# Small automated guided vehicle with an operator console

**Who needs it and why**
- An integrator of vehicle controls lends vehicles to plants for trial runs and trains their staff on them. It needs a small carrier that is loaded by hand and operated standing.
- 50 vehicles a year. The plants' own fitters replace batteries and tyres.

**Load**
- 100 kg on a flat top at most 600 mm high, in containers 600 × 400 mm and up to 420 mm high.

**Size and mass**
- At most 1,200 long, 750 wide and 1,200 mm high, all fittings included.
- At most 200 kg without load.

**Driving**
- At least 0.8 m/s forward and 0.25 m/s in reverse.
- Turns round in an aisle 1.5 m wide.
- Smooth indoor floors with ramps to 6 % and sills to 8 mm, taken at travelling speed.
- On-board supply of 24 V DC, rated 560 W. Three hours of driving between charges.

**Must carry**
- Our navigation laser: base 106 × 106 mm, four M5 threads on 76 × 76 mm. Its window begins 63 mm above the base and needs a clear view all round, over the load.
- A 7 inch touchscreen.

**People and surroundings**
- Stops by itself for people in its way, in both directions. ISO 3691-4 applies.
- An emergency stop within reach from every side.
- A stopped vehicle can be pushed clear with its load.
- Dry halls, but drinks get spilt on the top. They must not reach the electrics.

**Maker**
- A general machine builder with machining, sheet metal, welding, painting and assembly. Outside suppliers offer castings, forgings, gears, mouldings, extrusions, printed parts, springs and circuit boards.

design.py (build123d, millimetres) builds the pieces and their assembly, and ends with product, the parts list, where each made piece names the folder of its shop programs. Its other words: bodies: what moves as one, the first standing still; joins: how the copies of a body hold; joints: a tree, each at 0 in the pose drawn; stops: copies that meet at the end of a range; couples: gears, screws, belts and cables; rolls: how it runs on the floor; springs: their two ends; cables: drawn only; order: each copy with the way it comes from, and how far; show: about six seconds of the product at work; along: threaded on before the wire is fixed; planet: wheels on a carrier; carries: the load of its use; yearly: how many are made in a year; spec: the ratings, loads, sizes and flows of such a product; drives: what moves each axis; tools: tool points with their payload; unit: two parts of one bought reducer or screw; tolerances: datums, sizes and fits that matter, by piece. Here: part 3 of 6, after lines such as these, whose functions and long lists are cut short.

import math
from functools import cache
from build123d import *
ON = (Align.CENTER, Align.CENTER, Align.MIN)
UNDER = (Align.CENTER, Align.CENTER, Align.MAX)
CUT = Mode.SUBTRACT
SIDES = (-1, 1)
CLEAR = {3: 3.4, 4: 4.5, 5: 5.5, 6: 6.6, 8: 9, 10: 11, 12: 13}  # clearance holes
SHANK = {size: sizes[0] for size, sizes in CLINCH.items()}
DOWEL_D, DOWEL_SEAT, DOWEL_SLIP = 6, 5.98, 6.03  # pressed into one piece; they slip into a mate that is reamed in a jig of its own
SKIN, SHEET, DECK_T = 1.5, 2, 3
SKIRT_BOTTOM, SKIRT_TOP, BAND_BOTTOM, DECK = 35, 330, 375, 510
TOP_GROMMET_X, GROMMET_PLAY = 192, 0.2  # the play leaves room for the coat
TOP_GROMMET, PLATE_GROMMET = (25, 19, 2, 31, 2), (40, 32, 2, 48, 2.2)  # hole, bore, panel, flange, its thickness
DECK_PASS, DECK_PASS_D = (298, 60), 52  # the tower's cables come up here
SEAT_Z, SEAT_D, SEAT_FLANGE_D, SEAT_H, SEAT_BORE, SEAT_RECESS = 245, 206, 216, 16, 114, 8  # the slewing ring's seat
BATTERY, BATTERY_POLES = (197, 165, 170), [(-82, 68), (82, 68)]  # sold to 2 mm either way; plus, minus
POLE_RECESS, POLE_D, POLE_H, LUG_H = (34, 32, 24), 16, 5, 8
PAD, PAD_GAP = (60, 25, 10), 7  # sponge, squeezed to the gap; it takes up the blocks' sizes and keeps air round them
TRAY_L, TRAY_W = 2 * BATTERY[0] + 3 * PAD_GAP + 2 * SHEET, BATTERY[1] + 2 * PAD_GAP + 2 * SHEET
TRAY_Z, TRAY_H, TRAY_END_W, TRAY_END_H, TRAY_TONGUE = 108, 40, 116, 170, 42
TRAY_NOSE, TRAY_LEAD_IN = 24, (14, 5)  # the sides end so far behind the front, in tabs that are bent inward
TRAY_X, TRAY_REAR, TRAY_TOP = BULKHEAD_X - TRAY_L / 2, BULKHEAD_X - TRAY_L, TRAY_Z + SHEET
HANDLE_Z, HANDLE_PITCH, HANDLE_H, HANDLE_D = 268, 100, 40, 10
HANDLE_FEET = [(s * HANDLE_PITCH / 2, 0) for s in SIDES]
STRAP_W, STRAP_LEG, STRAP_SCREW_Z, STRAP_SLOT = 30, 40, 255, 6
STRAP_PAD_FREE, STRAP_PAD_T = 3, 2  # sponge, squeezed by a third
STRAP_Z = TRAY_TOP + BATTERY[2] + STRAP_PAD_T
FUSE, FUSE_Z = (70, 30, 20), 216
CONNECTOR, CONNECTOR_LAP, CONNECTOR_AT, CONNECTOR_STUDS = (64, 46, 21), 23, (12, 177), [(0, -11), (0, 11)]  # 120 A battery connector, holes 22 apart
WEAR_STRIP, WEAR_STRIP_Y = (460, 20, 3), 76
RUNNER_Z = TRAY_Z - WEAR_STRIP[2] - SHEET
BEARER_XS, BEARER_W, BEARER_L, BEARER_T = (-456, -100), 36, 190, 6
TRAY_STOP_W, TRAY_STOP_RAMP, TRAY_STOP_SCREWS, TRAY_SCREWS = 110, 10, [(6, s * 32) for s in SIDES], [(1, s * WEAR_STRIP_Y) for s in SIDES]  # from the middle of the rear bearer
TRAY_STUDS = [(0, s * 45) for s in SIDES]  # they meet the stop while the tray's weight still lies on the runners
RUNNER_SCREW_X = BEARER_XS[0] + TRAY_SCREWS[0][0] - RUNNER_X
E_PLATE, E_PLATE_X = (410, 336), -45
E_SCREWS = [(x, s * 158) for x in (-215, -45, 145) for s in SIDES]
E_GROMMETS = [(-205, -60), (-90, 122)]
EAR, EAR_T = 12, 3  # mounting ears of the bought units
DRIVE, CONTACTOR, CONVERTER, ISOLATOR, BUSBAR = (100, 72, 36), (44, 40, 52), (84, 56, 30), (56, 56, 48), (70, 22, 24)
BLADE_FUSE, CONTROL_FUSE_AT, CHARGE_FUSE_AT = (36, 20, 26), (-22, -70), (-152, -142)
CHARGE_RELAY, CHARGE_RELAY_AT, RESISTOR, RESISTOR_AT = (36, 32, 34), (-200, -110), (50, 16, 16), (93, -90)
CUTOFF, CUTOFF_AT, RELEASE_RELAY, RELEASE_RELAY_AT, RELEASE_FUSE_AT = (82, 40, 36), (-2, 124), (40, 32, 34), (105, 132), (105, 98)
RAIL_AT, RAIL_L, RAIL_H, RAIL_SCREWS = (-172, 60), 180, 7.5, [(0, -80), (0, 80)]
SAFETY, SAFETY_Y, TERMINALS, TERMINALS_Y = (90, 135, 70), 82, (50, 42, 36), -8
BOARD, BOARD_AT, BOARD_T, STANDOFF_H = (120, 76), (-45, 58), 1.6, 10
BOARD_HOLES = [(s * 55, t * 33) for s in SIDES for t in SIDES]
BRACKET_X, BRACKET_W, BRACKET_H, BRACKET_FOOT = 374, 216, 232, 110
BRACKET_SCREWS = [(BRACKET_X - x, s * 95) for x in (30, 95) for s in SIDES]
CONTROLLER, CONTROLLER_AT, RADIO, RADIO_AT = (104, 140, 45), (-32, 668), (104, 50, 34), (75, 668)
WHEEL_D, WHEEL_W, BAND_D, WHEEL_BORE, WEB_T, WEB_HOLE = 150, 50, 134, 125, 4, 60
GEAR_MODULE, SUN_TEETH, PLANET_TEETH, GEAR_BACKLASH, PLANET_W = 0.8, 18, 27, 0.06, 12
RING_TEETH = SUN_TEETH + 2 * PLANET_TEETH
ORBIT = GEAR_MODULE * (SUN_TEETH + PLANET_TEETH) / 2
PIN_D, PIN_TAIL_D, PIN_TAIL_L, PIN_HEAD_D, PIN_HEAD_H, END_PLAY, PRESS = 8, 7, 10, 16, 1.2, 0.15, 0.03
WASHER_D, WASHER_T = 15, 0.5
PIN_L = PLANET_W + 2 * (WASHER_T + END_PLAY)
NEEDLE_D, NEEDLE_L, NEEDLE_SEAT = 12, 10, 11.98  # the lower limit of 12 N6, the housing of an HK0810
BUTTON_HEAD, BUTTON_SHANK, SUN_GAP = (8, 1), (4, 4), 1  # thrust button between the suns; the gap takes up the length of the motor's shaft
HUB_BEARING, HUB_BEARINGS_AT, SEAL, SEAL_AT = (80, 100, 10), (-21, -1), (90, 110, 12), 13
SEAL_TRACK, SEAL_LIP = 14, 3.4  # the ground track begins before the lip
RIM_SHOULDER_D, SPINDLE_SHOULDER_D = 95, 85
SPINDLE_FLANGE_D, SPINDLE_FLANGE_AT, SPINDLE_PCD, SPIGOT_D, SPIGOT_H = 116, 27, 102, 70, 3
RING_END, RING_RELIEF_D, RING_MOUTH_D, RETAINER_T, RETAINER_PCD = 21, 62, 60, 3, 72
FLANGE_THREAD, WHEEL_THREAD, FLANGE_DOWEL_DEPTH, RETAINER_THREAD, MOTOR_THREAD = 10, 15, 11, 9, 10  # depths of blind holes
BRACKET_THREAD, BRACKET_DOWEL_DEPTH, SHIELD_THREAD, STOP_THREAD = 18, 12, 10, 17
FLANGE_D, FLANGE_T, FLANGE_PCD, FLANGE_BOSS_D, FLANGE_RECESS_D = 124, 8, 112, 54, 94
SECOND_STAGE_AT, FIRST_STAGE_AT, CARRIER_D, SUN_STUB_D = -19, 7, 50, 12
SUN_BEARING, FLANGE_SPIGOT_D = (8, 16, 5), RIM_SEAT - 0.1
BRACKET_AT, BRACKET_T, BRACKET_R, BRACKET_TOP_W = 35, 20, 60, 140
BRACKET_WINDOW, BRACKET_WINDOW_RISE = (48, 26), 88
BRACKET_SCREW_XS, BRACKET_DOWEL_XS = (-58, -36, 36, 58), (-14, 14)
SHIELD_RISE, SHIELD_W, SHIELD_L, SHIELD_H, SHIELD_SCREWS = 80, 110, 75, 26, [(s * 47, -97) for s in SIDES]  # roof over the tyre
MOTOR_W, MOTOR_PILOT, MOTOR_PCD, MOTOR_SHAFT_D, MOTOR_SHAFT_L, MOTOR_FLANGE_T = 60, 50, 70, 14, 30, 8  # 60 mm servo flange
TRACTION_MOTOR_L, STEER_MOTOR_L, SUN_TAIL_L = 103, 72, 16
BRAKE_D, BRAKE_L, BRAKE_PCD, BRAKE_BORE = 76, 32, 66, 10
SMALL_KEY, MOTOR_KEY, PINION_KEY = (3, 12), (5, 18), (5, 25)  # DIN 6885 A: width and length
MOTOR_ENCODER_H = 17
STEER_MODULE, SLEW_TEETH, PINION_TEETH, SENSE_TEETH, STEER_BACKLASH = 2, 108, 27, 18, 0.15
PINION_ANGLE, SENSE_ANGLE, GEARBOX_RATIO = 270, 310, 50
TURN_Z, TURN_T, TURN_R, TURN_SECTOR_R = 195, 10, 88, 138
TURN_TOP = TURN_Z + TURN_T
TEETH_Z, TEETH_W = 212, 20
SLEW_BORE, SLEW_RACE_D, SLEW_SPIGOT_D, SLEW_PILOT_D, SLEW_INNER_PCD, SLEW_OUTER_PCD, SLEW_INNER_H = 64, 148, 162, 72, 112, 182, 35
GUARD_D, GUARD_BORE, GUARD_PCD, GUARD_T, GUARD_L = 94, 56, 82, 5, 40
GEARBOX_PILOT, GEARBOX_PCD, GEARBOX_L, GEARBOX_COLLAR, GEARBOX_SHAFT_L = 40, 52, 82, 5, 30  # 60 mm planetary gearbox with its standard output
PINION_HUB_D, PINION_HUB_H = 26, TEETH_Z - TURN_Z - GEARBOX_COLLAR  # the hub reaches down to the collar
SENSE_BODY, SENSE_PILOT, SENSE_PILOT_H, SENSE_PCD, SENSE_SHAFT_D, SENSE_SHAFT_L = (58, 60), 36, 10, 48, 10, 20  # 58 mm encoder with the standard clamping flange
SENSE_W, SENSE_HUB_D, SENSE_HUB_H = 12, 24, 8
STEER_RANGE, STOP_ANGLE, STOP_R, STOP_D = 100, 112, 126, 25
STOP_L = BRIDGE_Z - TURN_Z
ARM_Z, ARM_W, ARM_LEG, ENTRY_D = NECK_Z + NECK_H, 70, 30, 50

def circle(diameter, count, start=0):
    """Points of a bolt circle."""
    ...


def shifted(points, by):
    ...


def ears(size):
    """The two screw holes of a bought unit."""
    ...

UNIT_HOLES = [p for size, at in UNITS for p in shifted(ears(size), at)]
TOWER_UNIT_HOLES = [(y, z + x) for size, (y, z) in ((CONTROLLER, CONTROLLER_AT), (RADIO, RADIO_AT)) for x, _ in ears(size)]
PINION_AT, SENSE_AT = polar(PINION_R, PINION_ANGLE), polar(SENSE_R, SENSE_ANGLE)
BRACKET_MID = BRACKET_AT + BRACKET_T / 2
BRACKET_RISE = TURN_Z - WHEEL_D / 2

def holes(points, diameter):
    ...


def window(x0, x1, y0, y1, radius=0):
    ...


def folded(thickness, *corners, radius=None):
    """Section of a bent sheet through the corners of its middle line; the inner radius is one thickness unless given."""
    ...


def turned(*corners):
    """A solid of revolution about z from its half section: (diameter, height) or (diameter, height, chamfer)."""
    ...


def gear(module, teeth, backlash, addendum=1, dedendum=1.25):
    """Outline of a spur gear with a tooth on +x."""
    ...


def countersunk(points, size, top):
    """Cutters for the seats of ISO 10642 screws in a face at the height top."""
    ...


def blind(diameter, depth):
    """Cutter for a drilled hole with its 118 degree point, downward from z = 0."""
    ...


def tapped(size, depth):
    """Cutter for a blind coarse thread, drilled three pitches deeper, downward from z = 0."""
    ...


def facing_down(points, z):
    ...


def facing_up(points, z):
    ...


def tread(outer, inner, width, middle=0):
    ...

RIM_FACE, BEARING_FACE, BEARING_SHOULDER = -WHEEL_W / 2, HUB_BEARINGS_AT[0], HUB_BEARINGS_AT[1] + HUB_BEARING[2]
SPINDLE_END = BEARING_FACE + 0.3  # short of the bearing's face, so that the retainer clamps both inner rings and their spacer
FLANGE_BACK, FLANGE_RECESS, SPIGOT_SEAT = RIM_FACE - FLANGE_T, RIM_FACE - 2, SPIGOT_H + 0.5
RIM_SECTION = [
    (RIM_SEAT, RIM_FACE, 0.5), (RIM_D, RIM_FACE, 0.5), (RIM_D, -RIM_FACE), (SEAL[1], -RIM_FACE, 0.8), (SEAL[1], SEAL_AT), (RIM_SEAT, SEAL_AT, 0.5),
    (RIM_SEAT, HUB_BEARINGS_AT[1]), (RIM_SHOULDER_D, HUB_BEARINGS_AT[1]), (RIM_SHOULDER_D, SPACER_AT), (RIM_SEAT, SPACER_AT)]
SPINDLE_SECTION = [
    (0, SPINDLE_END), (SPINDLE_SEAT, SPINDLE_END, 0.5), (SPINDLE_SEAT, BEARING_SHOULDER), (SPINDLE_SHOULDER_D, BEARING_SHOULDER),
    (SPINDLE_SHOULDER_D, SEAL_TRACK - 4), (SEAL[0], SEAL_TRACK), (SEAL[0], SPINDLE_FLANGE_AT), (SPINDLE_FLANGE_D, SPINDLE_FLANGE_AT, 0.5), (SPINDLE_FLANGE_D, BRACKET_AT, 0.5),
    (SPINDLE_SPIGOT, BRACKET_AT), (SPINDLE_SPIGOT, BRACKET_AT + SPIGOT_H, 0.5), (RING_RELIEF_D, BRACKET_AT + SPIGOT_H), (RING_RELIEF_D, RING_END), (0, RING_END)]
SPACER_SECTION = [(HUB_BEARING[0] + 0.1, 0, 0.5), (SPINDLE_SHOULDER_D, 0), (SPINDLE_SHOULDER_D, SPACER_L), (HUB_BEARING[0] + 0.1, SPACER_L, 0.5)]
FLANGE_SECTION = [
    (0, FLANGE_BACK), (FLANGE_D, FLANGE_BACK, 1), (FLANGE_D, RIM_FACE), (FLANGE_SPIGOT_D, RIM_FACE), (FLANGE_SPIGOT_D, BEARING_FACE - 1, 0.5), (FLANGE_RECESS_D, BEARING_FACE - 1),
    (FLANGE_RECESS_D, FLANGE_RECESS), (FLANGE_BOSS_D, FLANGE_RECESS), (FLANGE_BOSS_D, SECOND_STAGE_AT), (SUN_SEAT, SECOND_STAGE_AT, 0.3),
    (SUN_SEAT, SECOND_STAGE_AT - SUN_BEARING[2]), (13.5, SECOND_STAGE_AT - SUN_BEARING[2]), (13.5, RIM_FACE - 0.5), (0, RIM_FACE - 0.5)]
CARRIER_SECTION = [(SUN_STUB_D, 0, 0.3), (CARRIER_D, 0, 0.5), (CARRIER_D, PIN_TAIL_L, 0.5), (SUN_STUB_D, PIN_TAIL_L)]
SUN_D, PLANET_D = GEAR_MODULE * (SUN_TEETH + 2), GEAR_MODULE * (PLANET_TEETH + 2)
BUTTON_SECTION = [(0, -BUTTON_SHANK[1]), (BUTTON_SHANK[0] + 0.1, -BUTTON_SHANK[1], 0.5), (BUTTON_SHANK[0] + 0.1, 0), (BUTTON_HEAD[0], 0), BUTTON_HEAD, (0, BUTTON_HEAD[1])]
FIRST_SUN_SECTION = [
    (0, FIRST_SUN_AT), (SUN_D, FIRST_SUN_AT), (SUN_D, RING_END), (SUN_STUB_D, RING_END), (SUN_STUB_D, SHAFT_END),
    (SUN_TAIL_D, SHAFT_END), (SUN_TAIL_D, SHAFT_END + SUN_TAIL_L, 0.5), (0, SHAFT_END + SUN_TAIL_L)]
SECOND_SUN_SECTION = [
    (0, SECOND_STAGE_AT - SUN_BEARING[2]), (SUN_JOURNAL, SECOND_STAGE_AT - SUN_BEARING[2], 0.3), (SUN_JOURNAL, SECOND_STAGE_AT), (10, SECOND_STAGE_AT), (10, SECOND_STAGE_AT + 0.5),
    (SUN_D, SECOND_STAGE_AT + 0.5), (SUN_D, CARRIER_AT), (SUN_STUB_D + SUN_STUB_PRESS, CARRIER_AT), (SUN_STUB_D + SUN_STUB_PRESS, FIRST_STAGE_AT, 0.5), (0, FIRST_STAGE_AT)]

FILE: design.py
PLANET_SECTION = [(NEEDLE_SEAT, 0, 0.3), (PLANET_D, 0), (PLANET_D, PLANET_W), (NEEDLE_SEAT, PLANET_W, 0.3)]
PIN_SECTION = [(0, -PIN_TAIL_L), (PIN_TAIL_D + PRESS, -PIN_TAIL_L, 0.5), (PIN_TAIL_D + PRESS, 0), (PIN_D, 0), (PIN_D, PIN_L), (PIN_HEAD_D, PIN_L), (PIN_HEAD_D, PIN_L + PIN_HEAD_H), (0, PIN_L + PIN_HEAD_H)]
RING_GAPS = (GEAR_MODULE, RING_TEETH, -GEAR_BACKLASH, 1.25, 0.9)  # the ring's gaps are the teeth of this outline
WHEEL_SCREWS, FLANGE_DOWELS = circle(FLANGE_PCD, 6), circle(FLANGE_PCD, 2, 30)
FLANGE_SCREWS, FLANGE_COUNTERBORE = circle(FLANGE_PCD, 2, 90) + circle(FLANGE_PCD, 2, 150), (8, 4.5)  # they keep the gears shut while the wheel is off
SPINDLE_SCREWS, SPINDLE_COUNTERBORE, MOTOR_SCREWS, BRAKE_SCREWS = circle(SPINDLE_PCD, 6), (11, 6.5), circle(MOTOR_PCD, 4, 45), circle(BRAKE_PCD, 3, 90)
RETAINER_SCREWS, PLANET_SEATS = circle(RETAINER_PCD, 4, 45), circle(2 * ORBIT, 3)


def make_tyre():
    return tread(WHEEL_D, BAND_D, WHEEL_W)


def make_drive_wheel_centre():
    """The steel cup that the tyre is cast on. It slides off the rim toward the steering motor, and leaves through the floor's well."""
    with BuildPart() as centre:
        add(turned((WHEEL_BORE, -RIM_FACE, 1), (BAND_D, -RIM_FACE), (BAND_D, FLANGE_BACK - WEB_T, 1), (WEB_HOLE, FLANGE_BACK - WEB_T), (WEB_HOLE, FLANGE_BACK), (WHEEL_BORE, FLANGE_BACK)))
        with BuildSketch(Plane.XY.offset(FLANGE_BACK)):
            add(holes(WHEEL_SCREWS, CLEAR[6]))
        extrude(amount=-WEB_T, mode=CUT)
    return centre.part


def make_rim():
    with BuildPart() as rim:
        add(turned(*RIM_SECTION))
        with Locations(*facing_down(FLANGE_SCREWS, RIM_FACE)):
            add(tapped(4, FLANGE_THREAD), mode=CUT)
        with Locations(*facing_down(WHEEL_SCREWS, RIM_FACE)):
            add(tapped(6, WHEEL_THREAD), mode=CUT)
        with Locations(*facing_down(FLANGE_DOWELS, RIM_FACE)):
            add(blind(DOWEL_SEAT, FLANGE_DOWEL_DEPTH), mode=CUT)
    return rim.part


def make_ring_gear():
    """The fixed ring of both stages, which is also the wheel's spindle."""
    with BuildPart() as ring:
        add(turned(*SPINDLE_SECTION))
        extrude(gear(*RING_GAPS), amount=WHEEL_W, both=True, mode=CUT)
        add(turned((0, SPINDLE_END), (RING_MOUTH_D, SPINDLE_END), (RING_MOUTH_D - 8, SPINDLE_END + 4), (0, SPINDLE_END + 4)), mode=CUT)  # lead-in for the planets
        with Locations(*facing_up(SPINDLE_SCREWS, SPINDLE_FLANGE_AT)):
            Cylinder(3, BRACKET_AT - SPINDLE_FLANGE_AT, align=ON, mode=CUT)
        with Locations(*facing_down(RETAINER_SCREWS, SPINDLE_END)):
            add(tapped(4, RETAINER_THREAD), mode=CUT)
    return ring.part


def make_thrust_washer():
    return bush(PIN_D + 0.05, WASHER_D, WASHER_T)


def make_bearing_spacer():
    return turned(*SPACER_SECTION)


def make_bearing_retainer():
    with BuildPart() as retainer:
        with BuildSketch():
            Circle(SPINDLE_SHOULDER_D / 2)
            Circle(30, mode=CUT)
            add(holes(RETAINER_SCREWS, CLEAR[4]), mode=CUT)
        extrude(amount=RETAINER_T)
    return retainer.part


def make_wheel_flange():
    """The second stage's carrier."""
    with BuildPart() as flange:
        add(turned(*FLANGE_SECTION))
        with BuildSketch(Plane.XY.offset(FLANGE_BACK)):
            Circle(3)  # grease hole, M6
            add(holes(PLANET_SEATS, PIN_TAIL_D))
            add(holes(FLANGE_SCREWS, CLEAR[4]))
            add(holes(WHEEL_SCREWS, CLEAR[6]))
            add(holes(FLANGE_DOWELS, DOWEL_D))
        extrude(amount=WHEEL_W, mode=CUT)
        with Locations(*facing_up(FLANGE_SCREWS, FLANGE_BACK)):
            Cylinder(FLANGE_COUNTERBORE[0] / 2, FLANGE_COUNTERBORE[1], align=ON, mode=CUT)
    return flange.part


def make_planet_carrier():
    with BuildPart() as carrier:
        add(turned(*CARRIER_SECTION))
        extrude(holes(PLANET_SEATS, PIN_TAIL_D), amount=PIN_TAIL_L, mode=CUT)
    return carrier.part


def hobbed(section, teeth, module=GEAR_MODULE, backlash=GEAR_BACKLASH):
    """A turned blank, with the gaps cut where it reaches the tips' diameter."""
    with BuildPart() as wheel:
        add(turned(*section))
        extrude(gear(module, teeth, backlash, 1.1), amount=WHEEL_W, both=True, mode=Mode.INTERSECT)
    return wheel.part


def make_first_sun():
    return hobbed(FIRST_SUN_SECTION, SUN_TEETH)


def make_second_sun():
    with BuildPart() as sun:
        add(hobbed(SECOND_SUN_SECTION, SUN_TEETH))
        with Locations((0, 0, FIRST_STAGE_AT)):
            add(blind(BUTTON_SHANK[0], BUTTON_SHANK[1] + 0.5), mode=CUT)
    return sun.part


def make_thrust_button():
    return turned(*BUTTON_SECTION)


def make_planet():
    return hobbed(PLANET_SECTION, PLANET_TEETH)


def make_planet_pin():
    return turned(*PIN_SECTION)


def make_needle_bearing():  # the needles are drawn as a sleeve
    with BuildPart() as bearing:
        add(turned((PIN_D + 0.6, 0), (NEEDLE_D, 0, 0.3), (NEEDLE_D, NEEDLE_L, 0.3), (PIN_D + 0.6, NEEDLE_L)))
        add(turned((PIN_D + 0.04, 0.8), (PIN_D + 3, 0.8), (PIN_D + 3, NEEDLE_L - 0.8), (PIN_D + 0.04, NEEDLE_L - 0.8)))  # the caged needles
    return bearing.part


def bearing_ring(size, outer):  # balls and cage are drawn as part of the outer ring
    bore, diameter, width = size
    third = (diameter - bore) / 3
    if not outer:
        return turned((bore, 0, 0.2), (bore + third, 0), (bore + third, width), (bore, width, 0.2))
    lip, cage = diameter - third, bore + third + 0.06
    return turned((lip, 0), (diameter, 0, 0.2), (diameter, width, 0.2), (lip, width), (lip, width - 0.5), (cage, width - 0.5), (cage, 0.5), (lip, 0.5))


def make_hub_bearing_inner_ring():
    return bearing_ring(HUB_BEARING, False)


def make_hub_bearing_outer_ring():
    return bearing_ring(HUB_BEARING, True)


def make_sun_bearing_inner_ring():
    return bearing_ring(SUN_BEARING, False)


def make_sun_bearing_outer_ring():
    return bearing_ring(SUN_BEARING, True)


def make_shaft_seal():
    """Its lip and open side face z = 0."""
    bore, diameter, width = SEAL
    return turned((diameter, 0, 0.5), (diameter, width), (bore + 3, width), (bore, SEAL_LIP + 0.5), (bore, SEAL_LIP - 0.5), (bore + 4, 1.5), (bore + 6, width - 2), (diameter - 4, width - 2), (diameter - 4, 0))


def bracket_plan():
    with BuildSketch() as plan:
        Circle(BRACKET_R)
        Polygon((-BRACKET_R, 0), (-BRACKET_TOP_W / 2, 30 - BRACKET_RISE), (-BRACKET_TOP_W / 2, -BRACKET_RISE), (BRACKET_TOP_W / 2, -BRACKET_RISE), (BRACKET_TOP_W / 2, 30 - BRACKET_RISE), (BRACKET_R, 0), align=None)
        fillet(vertices().filter_by(lambda v: abs(v.Y) < 1 and abs(v.X) > 1), 40)
    return plan.sketch


def bracket_window():
    """The motor's cables pass here."""
    return window(-BRACKET_WINDOW[0] / 2, BRACKET_WINDOW[0] / 2, -BRACKET_WINDOW_RISE - BRACKET_WINDOW[1] / 2, BRACKET_WINDOW[1] / 2 - BRACKET_WINDOW_RISE, 9)

def make_wheel_bracket():
    """Its origin is on the axle, at the face toward the wheel; its top is toward -y."""
    with BuildPart() as bracket:
        with BuildSketch():
            add(bracket_plan())
            Circle(MOTOR_PILOT / 2, mode=CUT)
            add(bracket_window(), mode=CUT)
            add(holes(SPINDLE_SCREWS, CLEAR[6]), mode=CUT)
        extrude(amount=BRACKET_T)
        Cylinder(SPIGOT_D / 2, SPIGOT_SEAT, align=ON, mode=CUT)
        with Locations(*facing_up(SPINDLE_SCREWS, BRACKET_T)):
            Cylinder(SPINDLE_COUNTERBORE[0] / 2, SPINDLE_COUNTERBORE[1], align=UNDER, mode=CUT)
        with Locations(*facing_up(MOTOR_SCREWS, BRACKET_T)):
            add(tapped(5, MOTOR_THREAD), mode=CUT)
        with Locations(*[Pos(x, -BRACKET_RISE, BRACKET_T / 2) * Rot(90, 0, 0) for x in BRACKET_SCREW_XS]):
            add(tapped(8, BRACKET_THREAD), mode=CUT)
        with Locations(*[Pos(x, -BRACKET_RISE, BRACKET_T / 2) * Rot(90, 0, 0) for x in BRACKET_DOWEL_XS]):
            add(blind(DOWEL_SEAT, BRACKET_DOWEL_DEPTH), mode=CUT)
        with Locations(*facing_down(SHIELD_SCREWS, 0)):
            add(tapped(4, SHIELD_THREAD), mode=CUT)
    return bracket.part


def make_tyre_shield():
    """Keeps the cables off the tyre. Its origin is that of the wheel bracket."""
    roof = -SHIELD_RISE - SKIN / 2
    with BuildPart() as shield:
        with BuildSketch(Plane.YZ):
            add(folded(SKIN, (roof, -SHIELD_L), (roof, -SKIN / 2), (-SHIELD_RISE - SHIELD_H, -SKIN / 2)))
        extrude(amount=SHIELD_W / 2, both=True)
        fillet(shield.edges().filter_by(Axis.Y).group_by(Axis.Z)[0], 10)
        with BuildSketch():
            add(window(-BRACKET_WINDOW[0] / 2, BRACKET_WINDOW[0] / 2, 0, -BRACKET_RISE))
            add(holes(SHIELD_SCREWS, CLEAR[4]))
        extrude(amount=-2 * SKIN, mode=CUT)
    return shield.part


MOTOR_SOCKET_H = 14


def magnets(length, gap=0):
    """The rotor's pack of magnets in a motor of that length; with a gap, the stator's bore round it."""
    return turned((0, 22 - gap), (28 + 2 * gap, 22 - gap), (28 + 2 * gap, length - 24 + gap), (0, length - 24 + gap))


def servo_case(length, sockets):
    """A 60 mm servo motor: flange on z = 0, body toward +z, sockets toward -y."""
    with BuildPart() as case:
        with BuildSketch():
            RectangleRounded(MOTOR_W, MOTOR_W, 4)
            add(holes(MOTOR_SCREWS, CLEAR[5]), mode=CUT)
        extrude(amount=MOTOR_FLANGE_T)
        with BuildSketch():
            Rectangle(MOTOR_W, MOTOR_W)
            add(holes(circle(MOTOR_PCD + 10, 4, 45), 21), mode=CUT)
        extrude(amount=length)
        Cylinder(MOTOR_PILOT / 2 - 0.02, 3, align=UNDER)
        with Locations(*[(x, -(MOTOR_W + MOTOR_SOCKET_H) / 2, z) for x, z in sockets]):
            Box(16, MOTOR_SOCKET_H, 22)
        add(magnets(length, 0.5), mode=CUT)
    return case.part


TRACTION_SOCKETS, STEER_SOCKETS = [(0, 70), (0, 42)], [(-10, 52), (10, 52)]  # power, then Hall sensors or encoder


def make_traction_stator():
    with BuildPart() as stator:
        add(servo_case(TRACTION_MOTOR_L, TRACTION_SOCKETS))
        with BuildSketch(Plane.XY.offset(TRACTION_MOTOR_L)):  # steel end shield, on which the brake's disc bears
            Circle(BRAKE_D / 2)
            add(holes(MOTOR_SCREWS, 9), mode=CUT)
        extrude(amount=-8)
        with Locations(*facing_up(BRAKE_SCREWS, TRACTION_MOTOR_L)):
            Cylinder(2, 10, align=UNDER, mode=CUT)
        Cylinder(MOTOR_SHAFT_D / 2 + 0.03, 3 * TRACTION_MOTOR_L, mode=CUT)
    return stator.part


def key_shape(width, length, edge=0):
    """A DIN 6885 A key along x, lying on z = 0; without an edge, its keyway."""
    with BuildPart() as key:
        with BuildSketch():
            SlotOverall(length, width)
        extrude(amount=width)
        if edge:
            chamfer(key.edges().filter_by(Plane.XY), edge)
    return key.part


def keyed(shaft, deep, z):
    """The place of a key in the +x side of a shaft along z."""
    return Pos(shaft / 2 - deep, 0, z) * Rot(0, 90, 0)


BRAKE_KEY_AT, MOTOR_KEY_AT = keyed(BRAKE_BORE, 1.8, TRACTION_MOTOR_L + 7), keyed(MOTOR_SHAFT_D, 3, 11 - MOTOR_SHAFT_L)


def make_traction_rotor():
    brake_end = TRACTION_MOTOR_L + BRAKE_L
    with BuildPart() as rotor:
        add(turned((PIN_D, -MOTOR_SHAFT_L), (MOTOR_SHAFT_D, -MOTOR_SHAFT_L), (MOTOR_SHAFT_D, TRACTION_MOTOR_L), (BRAKE_BORE, TRACTION_MOTOR_L), (BRAKE_BORE, brake_end - 2), (8, brake_end - 2),
                   (8, brake_end + 12), (0, brake_end + 12), (0, SUN_TAIL_L + 2 - MOTOR_SHAFT_L), (PIN_D, SUN_TAIL_L + 2 - MOTOR_SHAFT_L)))
        add(magnets(TRACTION_MOTOR_L))
        with Locations((4, 0, brake_end)):
            Box(2, 8, 12, align=ON, mode=CUT)  # flat for the encoder
        with Locations(BRAKE_KEY_AT):
            add(key_shape(*SMALL_KEY), mode=CUT)
    return rotor.part


def make_small_key():
    return key_shape(*SMALL_KEY, 0.2)


def make_brake_body():
    with BuildPart() as body:
        add(turned((19, 5.5), (BRAKE_D - 1, 5.5), (BRAKE_D - 1, 9.5), (BRAKE_D - 4, 9.5), (BRAKE_D - 4, 9.65), (BRAKE_D, 9.65), (BRAKE_D, BRAKE_L, 0.8), (19, BRAKE_L)))  # armature and coil
        extrude(holes(BRAKE_SCREWS, 7), amount=7)
        extrude(holes(BRAKE_SCREWS, 4.3), amount=BRAKE_L, mode=CUT)
    return body.part


def make_brake_disc():
    with BuildPart() as disc:
        add(turned((BRAKE_BORE, 0), (57, 0), (57, 5.5), (18, 5.5), (18, 14), (BRAKE_BORE, 14)))
        Box(BRAKE_BORE / 2 + 1.4, SMALL_KEY[0], 14, align=(Align.MIN, Align.CENTER, Align.MIN), mode=CUT)
    return disc.part


def make_motor_encoder_case():
    with BuildPart() as case:
        with BuildSketch():
            Circle(21)
            with PolarLocations(BRAKE_PCD / 4, 3, 90):
                SlotCenterToCenter(BRAKE_PCD / 2, 10)
            add(holes(BRAKE_SCREWS, CLEAR[4]), mode=CUT)
        extrude(amount=2)
        add(turned((0, 2), (40, 2), (40, MOTOR_ENCODER_H, 1.5), (0, MOTOR_ENCODER_H)))
        Cylinder(7.05, 13, align=ON, mode=CUT)
    return case.part


def make_motor_encoder_hub():
    with BuildPart() as hub:
        add(turned((8, 1), (14, 1), (14, 12), (8, 12)))
        with Locations((4, 0, 1)):
            Box(2, 6, 11, align=ON)  # its bore has a flat
    return hub.part


# ================================================================ steering
SLEW_INNER_SCREWS, SLEW_OUTER_SCREWS, GUARD_SCREWS = circle(SLEW_INNER_PCD, 6, 30), circle(SLEW_OUTER_PCD, 8, 22.5), circle(GUARD_PCD, 3)
GEARBOX_SCREWS, SENSE_SCREWS = shifted(circle(GEARBOX_PCD, 4, 45), PINION_AT), shifted(circle(SENSE_PCD, 3, SENSE_ANGLE + 60), SENSE_AT)
BRACKET_TOP_SCREWS, BRACKET_DOWELS = ([(x, BRACKET_MID) for x in xs] for xs in (BRACKET_SCREW_XS, BRACKET_DOWEL_XS))
SLEW_COUNTERBORE, SLEW_OUTER_H = 9, SEAT_Z - TEETH_Z
SLEW_ACCESS_D = 16  # the outer ring's screws go in from below, through the turning plate


def make_turning_plate():
    """The straight edges of its sector meet the stop pin."""
    edges = [Rot(0, 0, 90 + s * STOP_ANGLE) * Pos(0, s * STOP_D / 2) for s in SIDES]
    corners = [tuple((edge * Pos(x, 0)).position)[:2] for edge, xs in zip(edges, ((0, 2 * TURN_SECTOR_R), (2 * TURN_SECTOR_R, 0))) for x in xs]
    with BuildPart() as plate:
        with BuildSketch() as plan:
            Polygon(*corners[:2], (0, -4 * TURN_SECTOR_R), *corners[2:], align=None)
            Circle(TURN_SECTOR_R, mode=Mode.INTERSECT)
            Circle(TURN_R)
            add(holes([PINION_AT], 72))
            add(holes([SENSE_AT], SENSE_BODY[0] + 6))
            fillet(plan.vertices().filter_by(lambda v: v.Y < -1 and abs(v.X) < TURN_SECTOR_R), 5)
            for points, diameter in (([(0, 0)], SLEW_PILOT_D), ([PINION_AT], GEARBOX_PILOT), ([SENSE_AT], SENSE_PILOT), (SLEW_INNER_SCREWS, 8), (SLEW_OUTER_SCREWS, SLEW_ACCESS_D),
                                     (BRACKET_DOWELS, DOWEL_SLIP), (GEARBOX_SCREWS, CLEAR[5]), (SENSE_SCREWS, CLEAR[4])):
                add(holes(points, diameter), mode=CUT)
        extrude(amount=TURN_T)
        add(countersunk(BRACKET_TOP_SCREWS, 8, TURN_T), mode=CUT)
    return plate.part


def make_slewing_outer_ring():
    with BuildPart() as ring:
        extrude(gear(STEER_MODULE, SLEW_TEETH, STEER_BACKLASH), amount=TEETH_W)
        add(turned((0, TEETH_W), (202, TEETH_W), (202, SLEW_OUTER_H, 1), (SLEW_SPIGOT_D - 0.06, SLEW_OUTER_H), (SLEW_SPIGOT_D - 0.06, SLEW_OUTER_H + 3, 1), (0, SLEW_OUTER_H + 3)))
        Cylinder(SLEW_RACE_D / 2 + 0.03, 2 * SLEW_OUTER_H, align=ON, mode=CUT)
        with Locations(*facing_down(SLEW_OUTER_SCREWS, 0)):
            CounterBoreHole(CLEAR[8] / 2, 7, SLEW_COUNTERBORE)
    return ring.part


def make_slewing_inner_ring():
    with BuildPart() as ring:
        add(turned((SLEW_BORE, -4), (SLEW_PILOT_D - 0.04, -4, 0.5), (SLEW_PILOT_D - 0.04, 0), (SLEW_RACE_D, 0, 1), (SLEW_RACE_D, SLEW_INNER_H, 1), (SLEW_BORE, SLEW_INNER_H, 0.5)))
        with Locations(*facing_up(SLEW_INNER_SCREWS, SLEW_INNER_H)):
            CounterBoreHole(CLEAR[8] / 2, 7, SLEW_COUNTERBORE)
        with Locations(*facing_up(GUARD_SCREWS, SLEW_INNER_H)):
            Cylinder(2, 10, align=UNDER, mode=CUT)
    return ring.part


GUARD_FLOOR = GUARD_T - GUARD_L + SHEET  # the lower cable entry snaps into this lip
GUARD_SECTION = [
    (ENTRY_D + GROMMET_PLAY, GUARD_T - GUARD_L), (SLEW_BORE - 0.4, GUARD_T - GUARD_L, 1), (SLEW_BORE - 0.4, 0), (GUARD_D, 0), (GUARD_D, GUARD_T, 0.5), (GUARD_BORE, GUARD_T, 3),
    (GUARD_BORE, GUARD_FLOOR), (ENTRY_D + GROMMET_PLAY, GUARD_FLOOR)]


def make_cable_guard():
    with BuildPart() as guard:
        add(turned(*GUARD_SECTION))
        extrude(holes(GUARD_SCREWS, CLEAR[4]), amount=GUARD_T, mode=CUT)
    return guard.part


STOP_SECTION = [(0, -STOP_L), (STOP_D, -STOP_L, 1), (STOP_D, 0, 0.5), (0, 0)]


def make_stop_pin():
    with BuildPart() as pin:
        add(turned(*STOP_SECTION))
        add(tapped(8, STOP_THREAD), mode=CUT)
    return pin.part


PINION_D, SENSE_D, KEYWAY_TO, SENSE_KEYWAY_TO = STEER_MODULE * (PINION_TEETH + 2), STEER_MODULE * (SENSE_TEETH + 2), MOTOR_SHAFT_D / 2 + 2.3, SENSE_SHAFT_D / 2 + 1.4
PINION_L, SENSE_L = PINION_HUB_H + TEETH_W, SENSE_HUB_H + SENSE_W
PINION_SECTION = [(MOTOR_SHAFT_D, 0, 0.5), (PINION_HUB_D, 0, 0.5), (PINION_HUB_D, PINION_HUB_H), (PINION_D, PINION_HUB_H), (PINION_D, PINION_L), (MOTOR_SHAFT_D, PINION_L, 0.5)]
SENSE_SECTION = [(SENSE_SHAFT_D, 0, 0.5), (SENSE_HUB_D, 0, 0.5), (SENSE_HUB_D, SENSE_HUB_H), (SENSE_D, SENSE_HUB_H), (SENSE_D, SENSE_L), (SENSE_SHAFT_D, SENSE_L, 0.5)]
SENSE_SEAT, SET_SCREW_Z = SENSE_PILOT_H + 1, SENSE_HUB_H / 2


def make_steering_pinion():
    with BuildPart() as pinion:
        add(hobbed(PINION_SECTION, PINION_TEETH, STEER_MODULE, STEER_BACKLASH))
        Box(KEYWAY_TO, PINION_KEY[0], PINION_L, align=(Align.MIN, Align.CENTER, Align.MIN), mode=CUT)
    return pinion.part


def make_pinion_retainer():
    return bush(CLEAR[5], 24, RETAINER_T)


def make_encoder_pinion():
    """The key turns the encoder; the set screw on the key only keeps the pinion from sliding."""
    with BuildPart() as pinion:
        add(hobbed(SENSE_SECTION, SENSE_TEETH, STEER_MODULE, STEER_BACKLASH))
        Box(SENSE_KEYWAY_TO, SMALL_KEY[0], SENSE_L, align=(Align.MIN, Align.CENTER, Align.MIN), mode=CUT)
        with BuildSketch(Plane.YZ):
            add(holes([(0, SET_SCREW_Z)], 4))
        extrude(amount=SENSE_HUB_D, mode=CUT)
    return pinion.part


def make_gearbox_case():
    """Its output face is z = 0."""
    with BuildPart() as case:
        add(turned((0, 3), (GEARBOX_PILOT - 0.04, 3), (GEARBOX_PILOT - 0.04, 0), (MOTOR_W, 0, 0.5), (MOTOR_W, 12 - GEARBOX_L), (0, 12 - GEARBOX_L)))
        with BuildSketch(Plane.XY.offset(-GEARBOX_L)):
            RectangleRounded(MOTOR_W, MOTOR_W, 4)
            add(holes(MOTOR_SCREWS, 5), mode=CUT)
        extrude(amount=12)
        add(turned((0, 3), (17.06, 3), (17.06, 32 - GEARBOX_L), (26.06, 32 - GEARBOX_L), (26.06, 5.8 - GEARBOX_L), (20, 5.8 - GEARBOX_L), (20, 4 - GEARBOX_L), (MOTOR_PILOT, 4 - GEARBOX_L), (MOTOR_PILOT, -GEARBOX_L), (0, -GEARBOX_L)), mode=CUT)
        with Locations(*circle(GEARBOX_PCD, 4, 45)):
            Cylinder(2.5, 12, align=UNDER, mode=CUT)
    return case.part


GEARBOX_END, GEARBOX_THREAD = GEARBOX_COLLAR + GEARBOX_SHAFT_L, 12.5  # the shaft ends inside the pinion, so the retainer clamps this on the collar
PINION_KEY_AT, SENSE_KEY_AT = keyed(MOTOR_SHAFT_D, 3, GEARBOX_COLLAR + GEARBOX_SHAFT_L / 2), keyed(SENSE_SHAFT_D, 1.8, SENSE_SEAT + 7)


def make_gearbox_output():
    with BuildPart() as shaft:
        add(turned((0, 33 - GEARBOX_L), (17, 33 - GEARBOX_L), (17, GEARBOX_COLLAR), (MOTOR_SHAFT_D, GEARBOX_COLLAR), (MOTOR_SHAFT_D, GEARBOX_END, 0.5),
                   (5, GEARBOX_END), (5, GEARBOX_END - GEARBOX_THREAD), (0, GEARBOX_END - GEARBOX_THREAD)))
        with Locations(PINION_KEY_AT):
            add(key_shape(*PINION_KEY), mode=CUT)
    return shaft.part


def make_gearbox_input():
    """The keyed hub for the motor's shaft."""
    with BuildPart() as hub:
        add(turned((MOTOR_SHAFT_D, 6 - GEARBOX_L, 0.5), (26, 6 - GEARBOX_L), (26, 31.8 - GEARBOX_L), (17, 31.8 - GEARBOX_L), (17, 32.8 - GEARBOX_L), (0, 32.8 - GEARBOX_L), (0, 31 - GEARBOX_L), (MOTOR_SHAFT_D, 31 - GEARBOX_L)))
        with Locations((0, 0, 6 - GEARBOX_L)):
            Box(KEYWAY_TO, MOTOR_KEY[0], 24, align=(Align.MIN, Align.CENTER, Align.MIN), mode=CUT)
    return hub.part


def make_motor_key():
    return key_shape(*MOTOR_KEY, 0.3)


def make_pinion_key():
    return key_shape(*PINION_KEY, 0.3)


def make_steering_stator():
    with BuildPart() as stator:
        add(servo_case(STEER_MOTOR_L, STEER_SOCKETS))
        Cylinder(MOTOR_SHAFT_D / 2 + 0.03, 2 * (STEER_MOTOR_L - 10), mode=CUT)
    return stator.part


def make_steering_rotor():
    with BuildPart() as rotor:
        add(turned((0, -MOTOR_SHAFT_L), (MOTOR_SHAFT_D, -MOTOR_SHAFT_L, 0.5), (MOTOR_SHAFT_D, STEER_MOTOR_L - 10.2), (0, STEER_MOTOR_L - 10.2)))
        add(magnets(STEER_MOTOR_L))
        with Locations(MOTOR_KEY_AT):
            add(key_shape(*MOTOR_KEY), mode=CUT)
    return rotor.part


SENSE_THREADS, SENSE_SOCKET = circle(SENSE_PCD, 3, 60), (-SENSE_BODY[0] / 2 - 10, 0, -32)


def make_angle_encoder_case():
    """Its flange face is z = 0, and its socket looks toward -x."""
    (diameter, length), bore = SENSE_BODY, SENSE_SHAFT_D + 0.06
    with BuildPart() as case:
        add(turned((bore, SENSE_PILOT_H), (SENSE_PILOT - 0.04, SENSE_PILOT_H, 0.5), (SENSE_PILOT - 0.04, 0), (diameter, 0), (diameter, -length, 1.5), (0, -length), (0, -20), (bore, -20)))
        with Locations(Pos(SENSE_SOCKET) * Rot(0, 90, 0)):
            Cylinder(6, 14, align=ON)
        with Locations(*SENSE_THREADS):
            Cylinder(2, 8, align=UNDER, mode=CUT)
    return case.part


def make_angle_encoder_shaft():
    end = SENSE_PILOT_H + SENSE_SHAFT_L
    with BuildPart() as shaft:
        add(turned((0, -19.8), (SENSE_SHAFT_D, -19.8), (SENSE_SHAFT_D, end, 0.5), (0, end)))
        with Locations(SENSE_KEY_AT):
            add(key_shape(*SMALL_KEY), mode=CUT)
    return shaft.part


LIMIT_Z, LIMIT_L = TURN_TOP + 2, 62


def make_limit_switch():
    return turned((0, 0), (12, 0, 0.5), (12, LIMIT_L - 8), (9, LIMIT_L - 8), (9, LIMIT_L), (0, LIMIT_L))


# ================================================================ battery and electrics
POLE_Z = BATTERY[2] - POLE_RECESS[2]


def make_battery():
    """Its poles lie sunk in two corners of the lid."""
    with BuildPart() as battery:
        with BuildSketch():
            RectangleRounded(*BATTERY[:2], 5)
        extrude(amount=BATTERY[2])
        chamfer(battery.edges().filter_by(Plane.XY), 2)
        with Locations(*[(s * BATTERY[0] / 2, BATTERY[1] / 2, BATTERY[2]) for s in SIDES]):
            Box(*[2 * size for size in POLE_RECESS], mode=CUT)
        with Locations(*facing_up(BATTERY_POLES, POLE_Z)):
            Cylinder(POLE_D / 2, POLE_H, align=ON)
    return battery.part


def make_pole_boot():
    """Covers pole, lug and bolt; the lead leaves toward +x."""
    with BuildPart() as boot:
        add(turned((POLE_D - 0.4, 0), (24, 0), (24, 17, 3), (0, 17), (0, 14), (POLE_D - 0.4, 14)))
        with BuildSketch(Plane.YZ):
            add(holes([(0, LUG_H)], 7.5))
        extrude(amount=POLE_D, mode=CUT)
    return boot.part


def tray_end_holes():
    return holes(shifted(HANDLE_FEET, (0, HANDLE_Z - TRAY_Z)), CLEAR[5]) + holes([(0, STRAP_SCREW_Z - TRAY_Z)], SHANK[5])


def make_battery_tray():
    """It is screwed down by two tongues beside its rear end."""
    side, end, rear, nose = (TRAY_W - SHEET) / 2, (TRAY_L - SHEET) / 2, -TRAY_L / 2, TRAY_L / 2 - TRAY_NOSE
    with BuildPart() as tray:
        with BuildSketch(Plane.YZ.offset(nose)):
            add(folded(SHEET, (-side, TRAY_H), (-side, SHEET / 2), (side, SHEET / 2), (side, TRAY_H)))
        extrude(amount=rear - TRAY_TONGUE - nose)
        extrude(window(-TRAY_L, rear + 4 * SHEET, -TRAY_END_W / 2 - 2 * SHEET, TRAY_END_W / 2 + 2 * SHEET), amount=SHEET, mode=CUT)
        with BuildSketch(Plane.XY.offset(4 * SHEET)):
            for s in SIDES:
                add(folded(SHEET, (nose, s * side), (nose + SHEET, s * side), (nose + SHEET + TRAY_LEAD_IN[0], s * (side - TRAY_LEAD_IN[1]))))
        extrude(amount=TRAY_H - 4 * SHEET)
        with BuildSketch(Plane.XZ):
            add(folded(SHEET, (-end, TRAY_END_H), (-end, SHEET / 2), (end, SHEET / 2), (end, TRAY_END_H)))
        extrude(amount=TRAY_END_W / 2, both=True)
        fillet(tray.edges().filter_by(Axis.X).group_by(Axis.Z)[-1], 6)
        with BuildSketch():
            with Locations(*shifted(TRAY_SCREWS, (BEARER_XS[0] - TRAY_X, 0))):
                SlotCenterToCenter(3, CLEAR[6])
            add(holes(TRAY_STUDS, 5))
        extrude(amount=SHEET, mode=CUT)
        with BuildSketch(Plane.YZ):
            add(tray_end_holes())
        extrude(amount=TRAY_L, both=True, mode=CUT)
        with BuildSketch(Plane.YZ.offset(rear)):
            add(holes([(CONNECTOR_AT[0], CONNECTOR_AT[1] + y - TRAY_Z) for _, y in CONNECTOR_STUDS], 4))
            add(holes(shifted(ears(FUSE), (0, FUSE_Z - TRAY_Z)), SHANK[4]))
        extrude(amount=SHEET, mode=CUT)
    return tray.part


def make_tray_handle():
    """A bow of round bar that stands on z = 0."""
    half, high = HANDLE_PITCH / 2, HANDLE_H - HANDLE_D / 2
    with BuildPart() as handle:
        with BuildSketch():
            add(holes([(-half, 0)], HANDLE_D))
        with BuildLine(Plane.XZ):
            FilletPolyline((-half, 0), (-half, high), (half, high), (half, 0), radius=12)
        sweep()
        extrude(holes(HANDLE_FEET, 5), amount=12, mode=CUT)
    return handle.part


def make_tray_stop():
    """The tray's studs ride in over its ramp, and meet its front edge on the way out; lifted by its handle, the tray passes."""
    high, end = TRAY_Z - RUNNER_Z, BEARER_W / 2
    with BuildPart() as stop:
        with BuildSketch(Plane.XZ):
            Polygon((-end, 0), (end, 0), (end, high), (TRAY_STOP_RAMP - end, high), (-end, 0.8), align=None)
        extrude(amount=TRAY_STOP_W / 2, both=True)
        add(countersunk(TRAY_STOP_SCREWS, 4, high), mode=CUT)
    return stop.part


def make_wear_strip():
    with BuildPart() as strip:
        Box(*WEAR_STRIP, align=UNDER)
        chamfer(strip.edges().filter_by(Axis.Y).group_by(Axis.Z)[-1], 2)
        with Locations((RUNNER_SCREW_X, 0)):
            Hole(CLEAR[8] / 2)  # punched on fitting
    return strip.part


def make_battery_pad():
    with BuildPart() as pad:
        Box(*PAD, align=ON)
    return pad.part


def make_battery_strap():
    """Pressed down on the blocks and screwed through its slots, it also ties the tray's end walls together."""
    end = (TRAY_L + SHEET) / 2
    with BuildPart() as strap:
        with BuildSketch(Plane.XZ):
            add(folded(SHEET, (-end, SHEET - STRAP_LEG), (-end, SHEET / 2), (end, SHEET / 2), (end, SHEET - STRAP_LEG)))
        extrude(amount=STRAP_W / 2, both=True)
        with BuildSketch(Plane.YZ):
            with Locations((0, STRAP_SCREW_Z - STRAP_Z)):
                SlotCenterToCenter(STRAP_SLOT, CLEAR[5], rotation=90)
        extrude(amount=TRAY_L, both=True, mode=CUT)
    return strap.part


def make_strap_pad():
    with BuildPart() as pad:
        Box(2 * BATTERY[0] - 10, STRAP_W, STRAP_PAD_FREE, align=UNDER)
    return pad.part


def make_battery_sensor():
    with BuildPart() as sensor:
        Box(12, 20, 5, align=ON)
        chamfer(sensor.edges().group_by(Axis.Z)[-1], 1)
    return sensor.part


def adhesive_clip(bore):
    """Stuck on z = 0; the cables run along x, with their middle 2 + bore / 2 above it."""
    with BuildPart() as clip:
        Box(20, 20, 1.5, align=ON)
        with BuildSketch(Plane.YZ):
            with Locations((0, 2 + bore / 2)):
                Circle(bore / 2 + 1.5)
                Circle(bore / 2, mode=CUT)
        extrude(amount=5, both=True)
    return clip.part


def make_battery_connector():
    """Either half; its nose is toward -x."""
    length, width, high = CONNECTOR
    with BuildPart() as half:
        Box(length, width, high, align=ON)
        chamfer(half.edges().filter_by(Axis.X), 1)
        with Locations((-length / 2, 0, high / 2)):
            Box(2 * CONNECTOR_LAP, width, high, align=ON, mode=CUT)
        extrude(holes(CONNECTOR_STUDS, CLEAR[4]), amount=high, mode=CUT)
    return half.part


def make_electrical_plate():
    with BuildPart() as plate:
        with BuildSketch():
            with Locations((E_PLATE_X, 0)):
                RectangleRounded(*E_PLATE, 6)
            for points, diameter in ((E_SCREWS, CLEAR[4]), (E_GROMMETS, PLATE_GROMMET[0] + GROMMET_PLAY), (UNIT_HOLES + shifted(RAIL_SCREWS, RAIL_AT), SHANK[4]), (shifted(BOARD_HOLES, BOARD_AT), SHANK[3])):
                add(holes(points, diameter), mode=CUT)
        extrude(amount=SHEET)
    return plate.part


def make_controller_bracket():
    """Its origin is on the deck, under the face that carries the controller."""
    with BuildPart() as bracket:
        with BuildSketch(Plane.XZ):
            add(folded(SHEET, (-BRACKET_FOOT, SHEET / 2), (SHEET / 2, SHEET / 2), (SHEET / 2, BRACKET_H)))
        extrude(amount=BRACKET_W / 2, both=True)
        with BuildSketch():
            with Locations((-BRACKET_X, 0)):
                add(holes(BRACKET_SCREWS, CLEAR[5]))
                add(holes([DECK_PASS], PLATE_GROMMET[0] + GROMMET_PLAY))
        with BuildSketch(Plane.YZ):
            add(holes(shifted(TOWER_UNIT_HOLES, (0, -DECK)), SHANK[4]))
        extrude(amount=SHEET, mode=CUT)
    return bracket.part


SOCKET_H = 8


def boxed_unit(size, sockets, socket=(12, 12)):
    """A bought unit in a case with two ears, and sockets or terminals on its top."""
    with BuildPart() as unit:
        with BuildSketch():
            RectangleRounded(*size[:2], 3)
        extrude(amount=size[2])
        chamfer(unit.edges().group_by(Axis.Z)[-1], 1.5)
        with BuildSketch():
            RectangleRounded(size[0] + 2 * EAR, min(size[1], 30), 3)
            add(holes(ears(size), CLEAR[4]), mode=CUT)
        extrude(amount=EAR_T)
        for point in sockets:
            with Locations((*point, size[2])):
                Box(*socket, SOCKET_H, align=ON)
    return unit.part


DRIVE_SOCKETS = {"plus": (-38, -24), "minus": (-38, -8), "can": (-38, 8), "io": (-38, 24), "motor": (38, -22), "encoder": (38, 0), "sense": (38, 22)}
CONTACTOR_SOCKETS = {"in": (-12, -9), "out": (12, -9), "coil": (-12, 11), "mirror": (12, 11)}
CONVERTER_SOCKETS = {"plus": (-30, -16), "minus": (-30, 0), "out": (30, 14)}
FUSE_SOCKETS, RESISTOR_SOCKETS = {"in": (-11, 0), "out": (11, 0)}, {"in": (-18, 0), "out": (18, 0)}
RELAY_SOCKETS = {"in": (10, -8), "out": (-10, -8), "pilot": (-10, 8), "signal": (10, 8)}
CUTOFF_SOCKETS = {"in": (-28, -8), "out": (28, -8), "minus": (-10, 10), "key": (10, 10)}
RELEASE_SOCKETS = {port: (-13 + 13 * (k // 2), -8 + 16 * (k % 2)) for k, port in enumerate(("minus", "signal", "plus", "safe", "button", "brake"))}
ISOLATOR_SOCKETS = {"in": (-19, -19), "out": (19, -19), "control": (19, 19)}
BUSBAR_SOCKETS = {k: (-26 + 13 * k, 0) for k in range(5)}
SAFETY_PORTS = [
    "supply", "plug", "reset", "start", "pause", "rear edge", "band stop", "K1 coil", "K1 mirror", "K2 coil", "K2 mirror", "rear scanner", "front scanner", "front edge",
    "traction drive", "steering drive", "tower stop", "link", "release", "brake", "turn", "speed out", "speed", "angle out", "angle", "turn out",
    "right band stop", "right tower stop"]
SAFETY_SOCKETS = {port: (-33 + 22 * (k // 7), -54 + 18 * (k % 7)) for k, port in enumerate(SAFETY_PORTS)}
TERMINAL_SOCKETS = {k: (-15 + 30 * (k // 3), -13 + 13 * (k % 3)) for k in range(6)}
CONTROLLER_SOCKETS = {**{k: (-30, -55 + 22 * k) for k in range(6)}, "safety": (0, 33)}
RADIO_SOCKETS = {k: (-33 + 22 * (k // 2), -11 + 22 * (k % 2)) for k in range(8)}


def make_servo_drive():
    with BuildPart() as drive:
        add(boxed_unit(DRIVE, DRIVE_SOCKETS.values()))
        with Locations((0, 0, DRIVE[2])):
            with GridLocations(7, 0, 7, 1):
                Box(2, DRIVE[1] - 6, SOCKET_H, align=ON)  # cooling fins
    return drive.part


def make_contactor():
    return boxed_unit(CONTACTOR, CONTACTOR_SOCKETS.values())


def make_converter():
    return boxed_unit(CONVERTER, CONVERTER_SOCKETS.values())


def make_main_fuse():
    """Both leads enter at its +x end."""
    return boxed_unit(FUSE, [])


def make_blade_fuse():
    return boxed_unit(BLADE_FUSE, FUSE_SOCKETS.values(), (8, 8))


def make_charge_relay():
    return boxed_unit(CHARGE_RELAY, RELAY_SOCKETS.values(), (8, 8))


def make_precharge_resistor():
    return boxed_unit(RESISTOR, RESISTOR_SOCKETS.values(), (6, 6))


def make_battery_cutoff():
    return boxed_unit(CUTOFF, CUTOFF_SOCKETS.values(), (10, 10))


def make_release_relay():
    return boxed_unit(RELEASE_RELAY, RELEASE_SOCKETS.values(), (8, 8))


def make_isolator():
    with BuildPart() as isolator:
        add(boxed_unit(ISOLATOR, ISOLATOR_SOCKETS.values()))
        with Locations((0, 0, ISOLATOR[2])):
            Cylinder(14, 6, align=ON)
            Box(30, 7, 20, align=ON)  # knob
    return isolator.part


def make_busbar():
    return boxed_unit(BUSBAR, BUSBAR_SOCKETS.values(), (10, 10))


def make_vehicle_controller():
    return boxed_unit(CONTROLLER, CONTROLLER_SOCKETS.values(), (18, 16))


def make_radio_switch():
    return boxed_unit(RADIO, RADIO_SOCKETS.values())


def make_device_rail():  # top hat rail 35 x 7.5 to IEC 60715
    with BuildPart() as rail:
        with BuildSketch(Plane.XZ):
            add(folded(1, (-17.5, RAIL_H - 0.5), (-13, RAIL_H - 0.5), (-13, 0.5), (13, 0.5), (13, RAIL_H - 0.5), (17.5, RAIL_H - 0.5), radius=0.5))
        extrude(amount=RAIL_L / 2, both=True)
        extrude(holes(RAIL_SCREWS, CLEAR[4]), amount=1, mode=CUT)
    return rail.part


def rail_unit(size, sockets, socket):
    """A bought unit that snaps on the rail, whose top is z = 0."""
    with BuildPart() as unit:
        Box(*size, align=ON)
        chamfer(unit.edges().group_by(Axis.Z)[-1], 2)
        with BuildSketch(Plane.XZ):
            for s in SIDES:
                Polygon(*[(s * x, z) for x, z in ((17.5, 0), (17.5, -1), (16.9, -1), (17.9, -4), (19.5, -4), (19.5, 0))][::s], align=None)
        extrude(amount=size[1] / 2 - 3, both=True)
        with Locations(*facing_up(sockets, size[2])):
            Box(*socket, SOCKET_H, align=ON)
    return unit.part

def make_safety_controller():
    return rail_unit(SAFETY, SAFETY_SOCKETS.values(), (12, 15))


def make_terminal_block():
    return rail_unit(TERMINALS, TERMINAL_SOCKETS.values(), (10, 10))


STRIPS = {f"{side} {end}": (t, s) for end, t in (("rear", -1), ("side", 0), ("front", 1)) for side, s in (("right", -1), ("left", 1))}
BOARD_PLUGS = {"supply": (-42, -30), "inputs": (5, -30), "sounder": (48.75, 17), **{name: (15 * k - 37.5, 29) for k, name in enumerate(STRIPS)}}


def make_lamp_board():
    with BuildPart() as board:
        with BuildSketch():
            RectangleRounded(*BOARD, 3)
            add(holes(BOARD_HOLES, 3.2), mode=CUT)
        extrude(amount=BOARD_T)
    return board.part


def grommet(hole, bore, panel, flange, thick):
    with BuildPart() as ring:
        with Locations((0, 0, thick / 2), (0, 0, -panel - thick / 2)):
            Cylinder(flange / 2, thick)
        fillet(ring.edges(), 0.4 * thick)
        Cylinder(hole / 2, panel, align=UNDER)
        Cylinder(bore / 2, 4 * panel + 4 * thick, mode=CUT)
        fillet(ring.edges().filter_by(GeomType.CIRCLE).filter_by(lambda e: abs(e.radius - bore / 2) < 0.01), 0.2 * thick)
    return ring.part


# ================================================================ fasteners
def screw(head, size, length, key, key_depth):
    """A screw from its head's half section, with a hexagon socket."""
    top = head[0][1]
    with BuildPart() as body:
        add(turned(*head, (size, -length, 0.12 * size), (0, -length)))
        with BuildSketch(Plane.XY.offset(top)):
            RegularPolygon(key / 2, 6, major_radius=False)
        extrude(amount=-key_depth, mode=CUT)
    return body.part


@cache
def cap_screw(size, length):
    head, key = {3: (5.5, 2.5), 4: (7, 3), 5: (8.5, 4), 6: (10, 5), 8: (13, 6)}[size]
    return screw([(0, size), (head, size, 0.1 * size), (head, 0), (size, 0)], size, length, key, 0.55 * size)


@cache
def button_screw(size, length):
    head, key, high = {3: (5.7, 2), 4: (7.6, 2.5), 5: (9.5, 3), 6: (10.5, 4)}[size] + (0.55 * size,)
    return screw([(0, high), (0.5 * head, high), (0.82 * head, 0.6 * high), (head, 0.15 * high), (head, 0), (size, 0)], size, length, key, 0.6 * high)


@cache
def sunk_screw(size, length):
    return screw([(0, 0), (2.24 * size, 0), (size, -0.62 * size)], size, length, {4: 2.5, 5: 3, 8: 5}[size], 0.4 * size)


def set_screw(size, length):
    return screw([(0, 0), (size, 0)], size, length, size / 2, 0.55 * size)


@cache
def nut(size, across, height):
    with BuildPart() as body:
        with BuildSketch():
            RegularPolygon(across / 2, 6, major_radius=False)
            Circle(size / 2, mode=CUT)
        extrude(amount=height)
    return body.part


def axle_bolt(length):
    with BuildPart() as bolt:
        add(nut(12, 18, 7.5))
        add(turned((0, 7.5), (12, 7.5), (12, -length, 0.6), (0, -length)))
    return bolt.part


@cache
def bush(bore, diameter, height):
    """Washers, standoffs and round nuts."""
    return turned((bore, 0), (diameter, 0), (diameter, height), (bore, height))
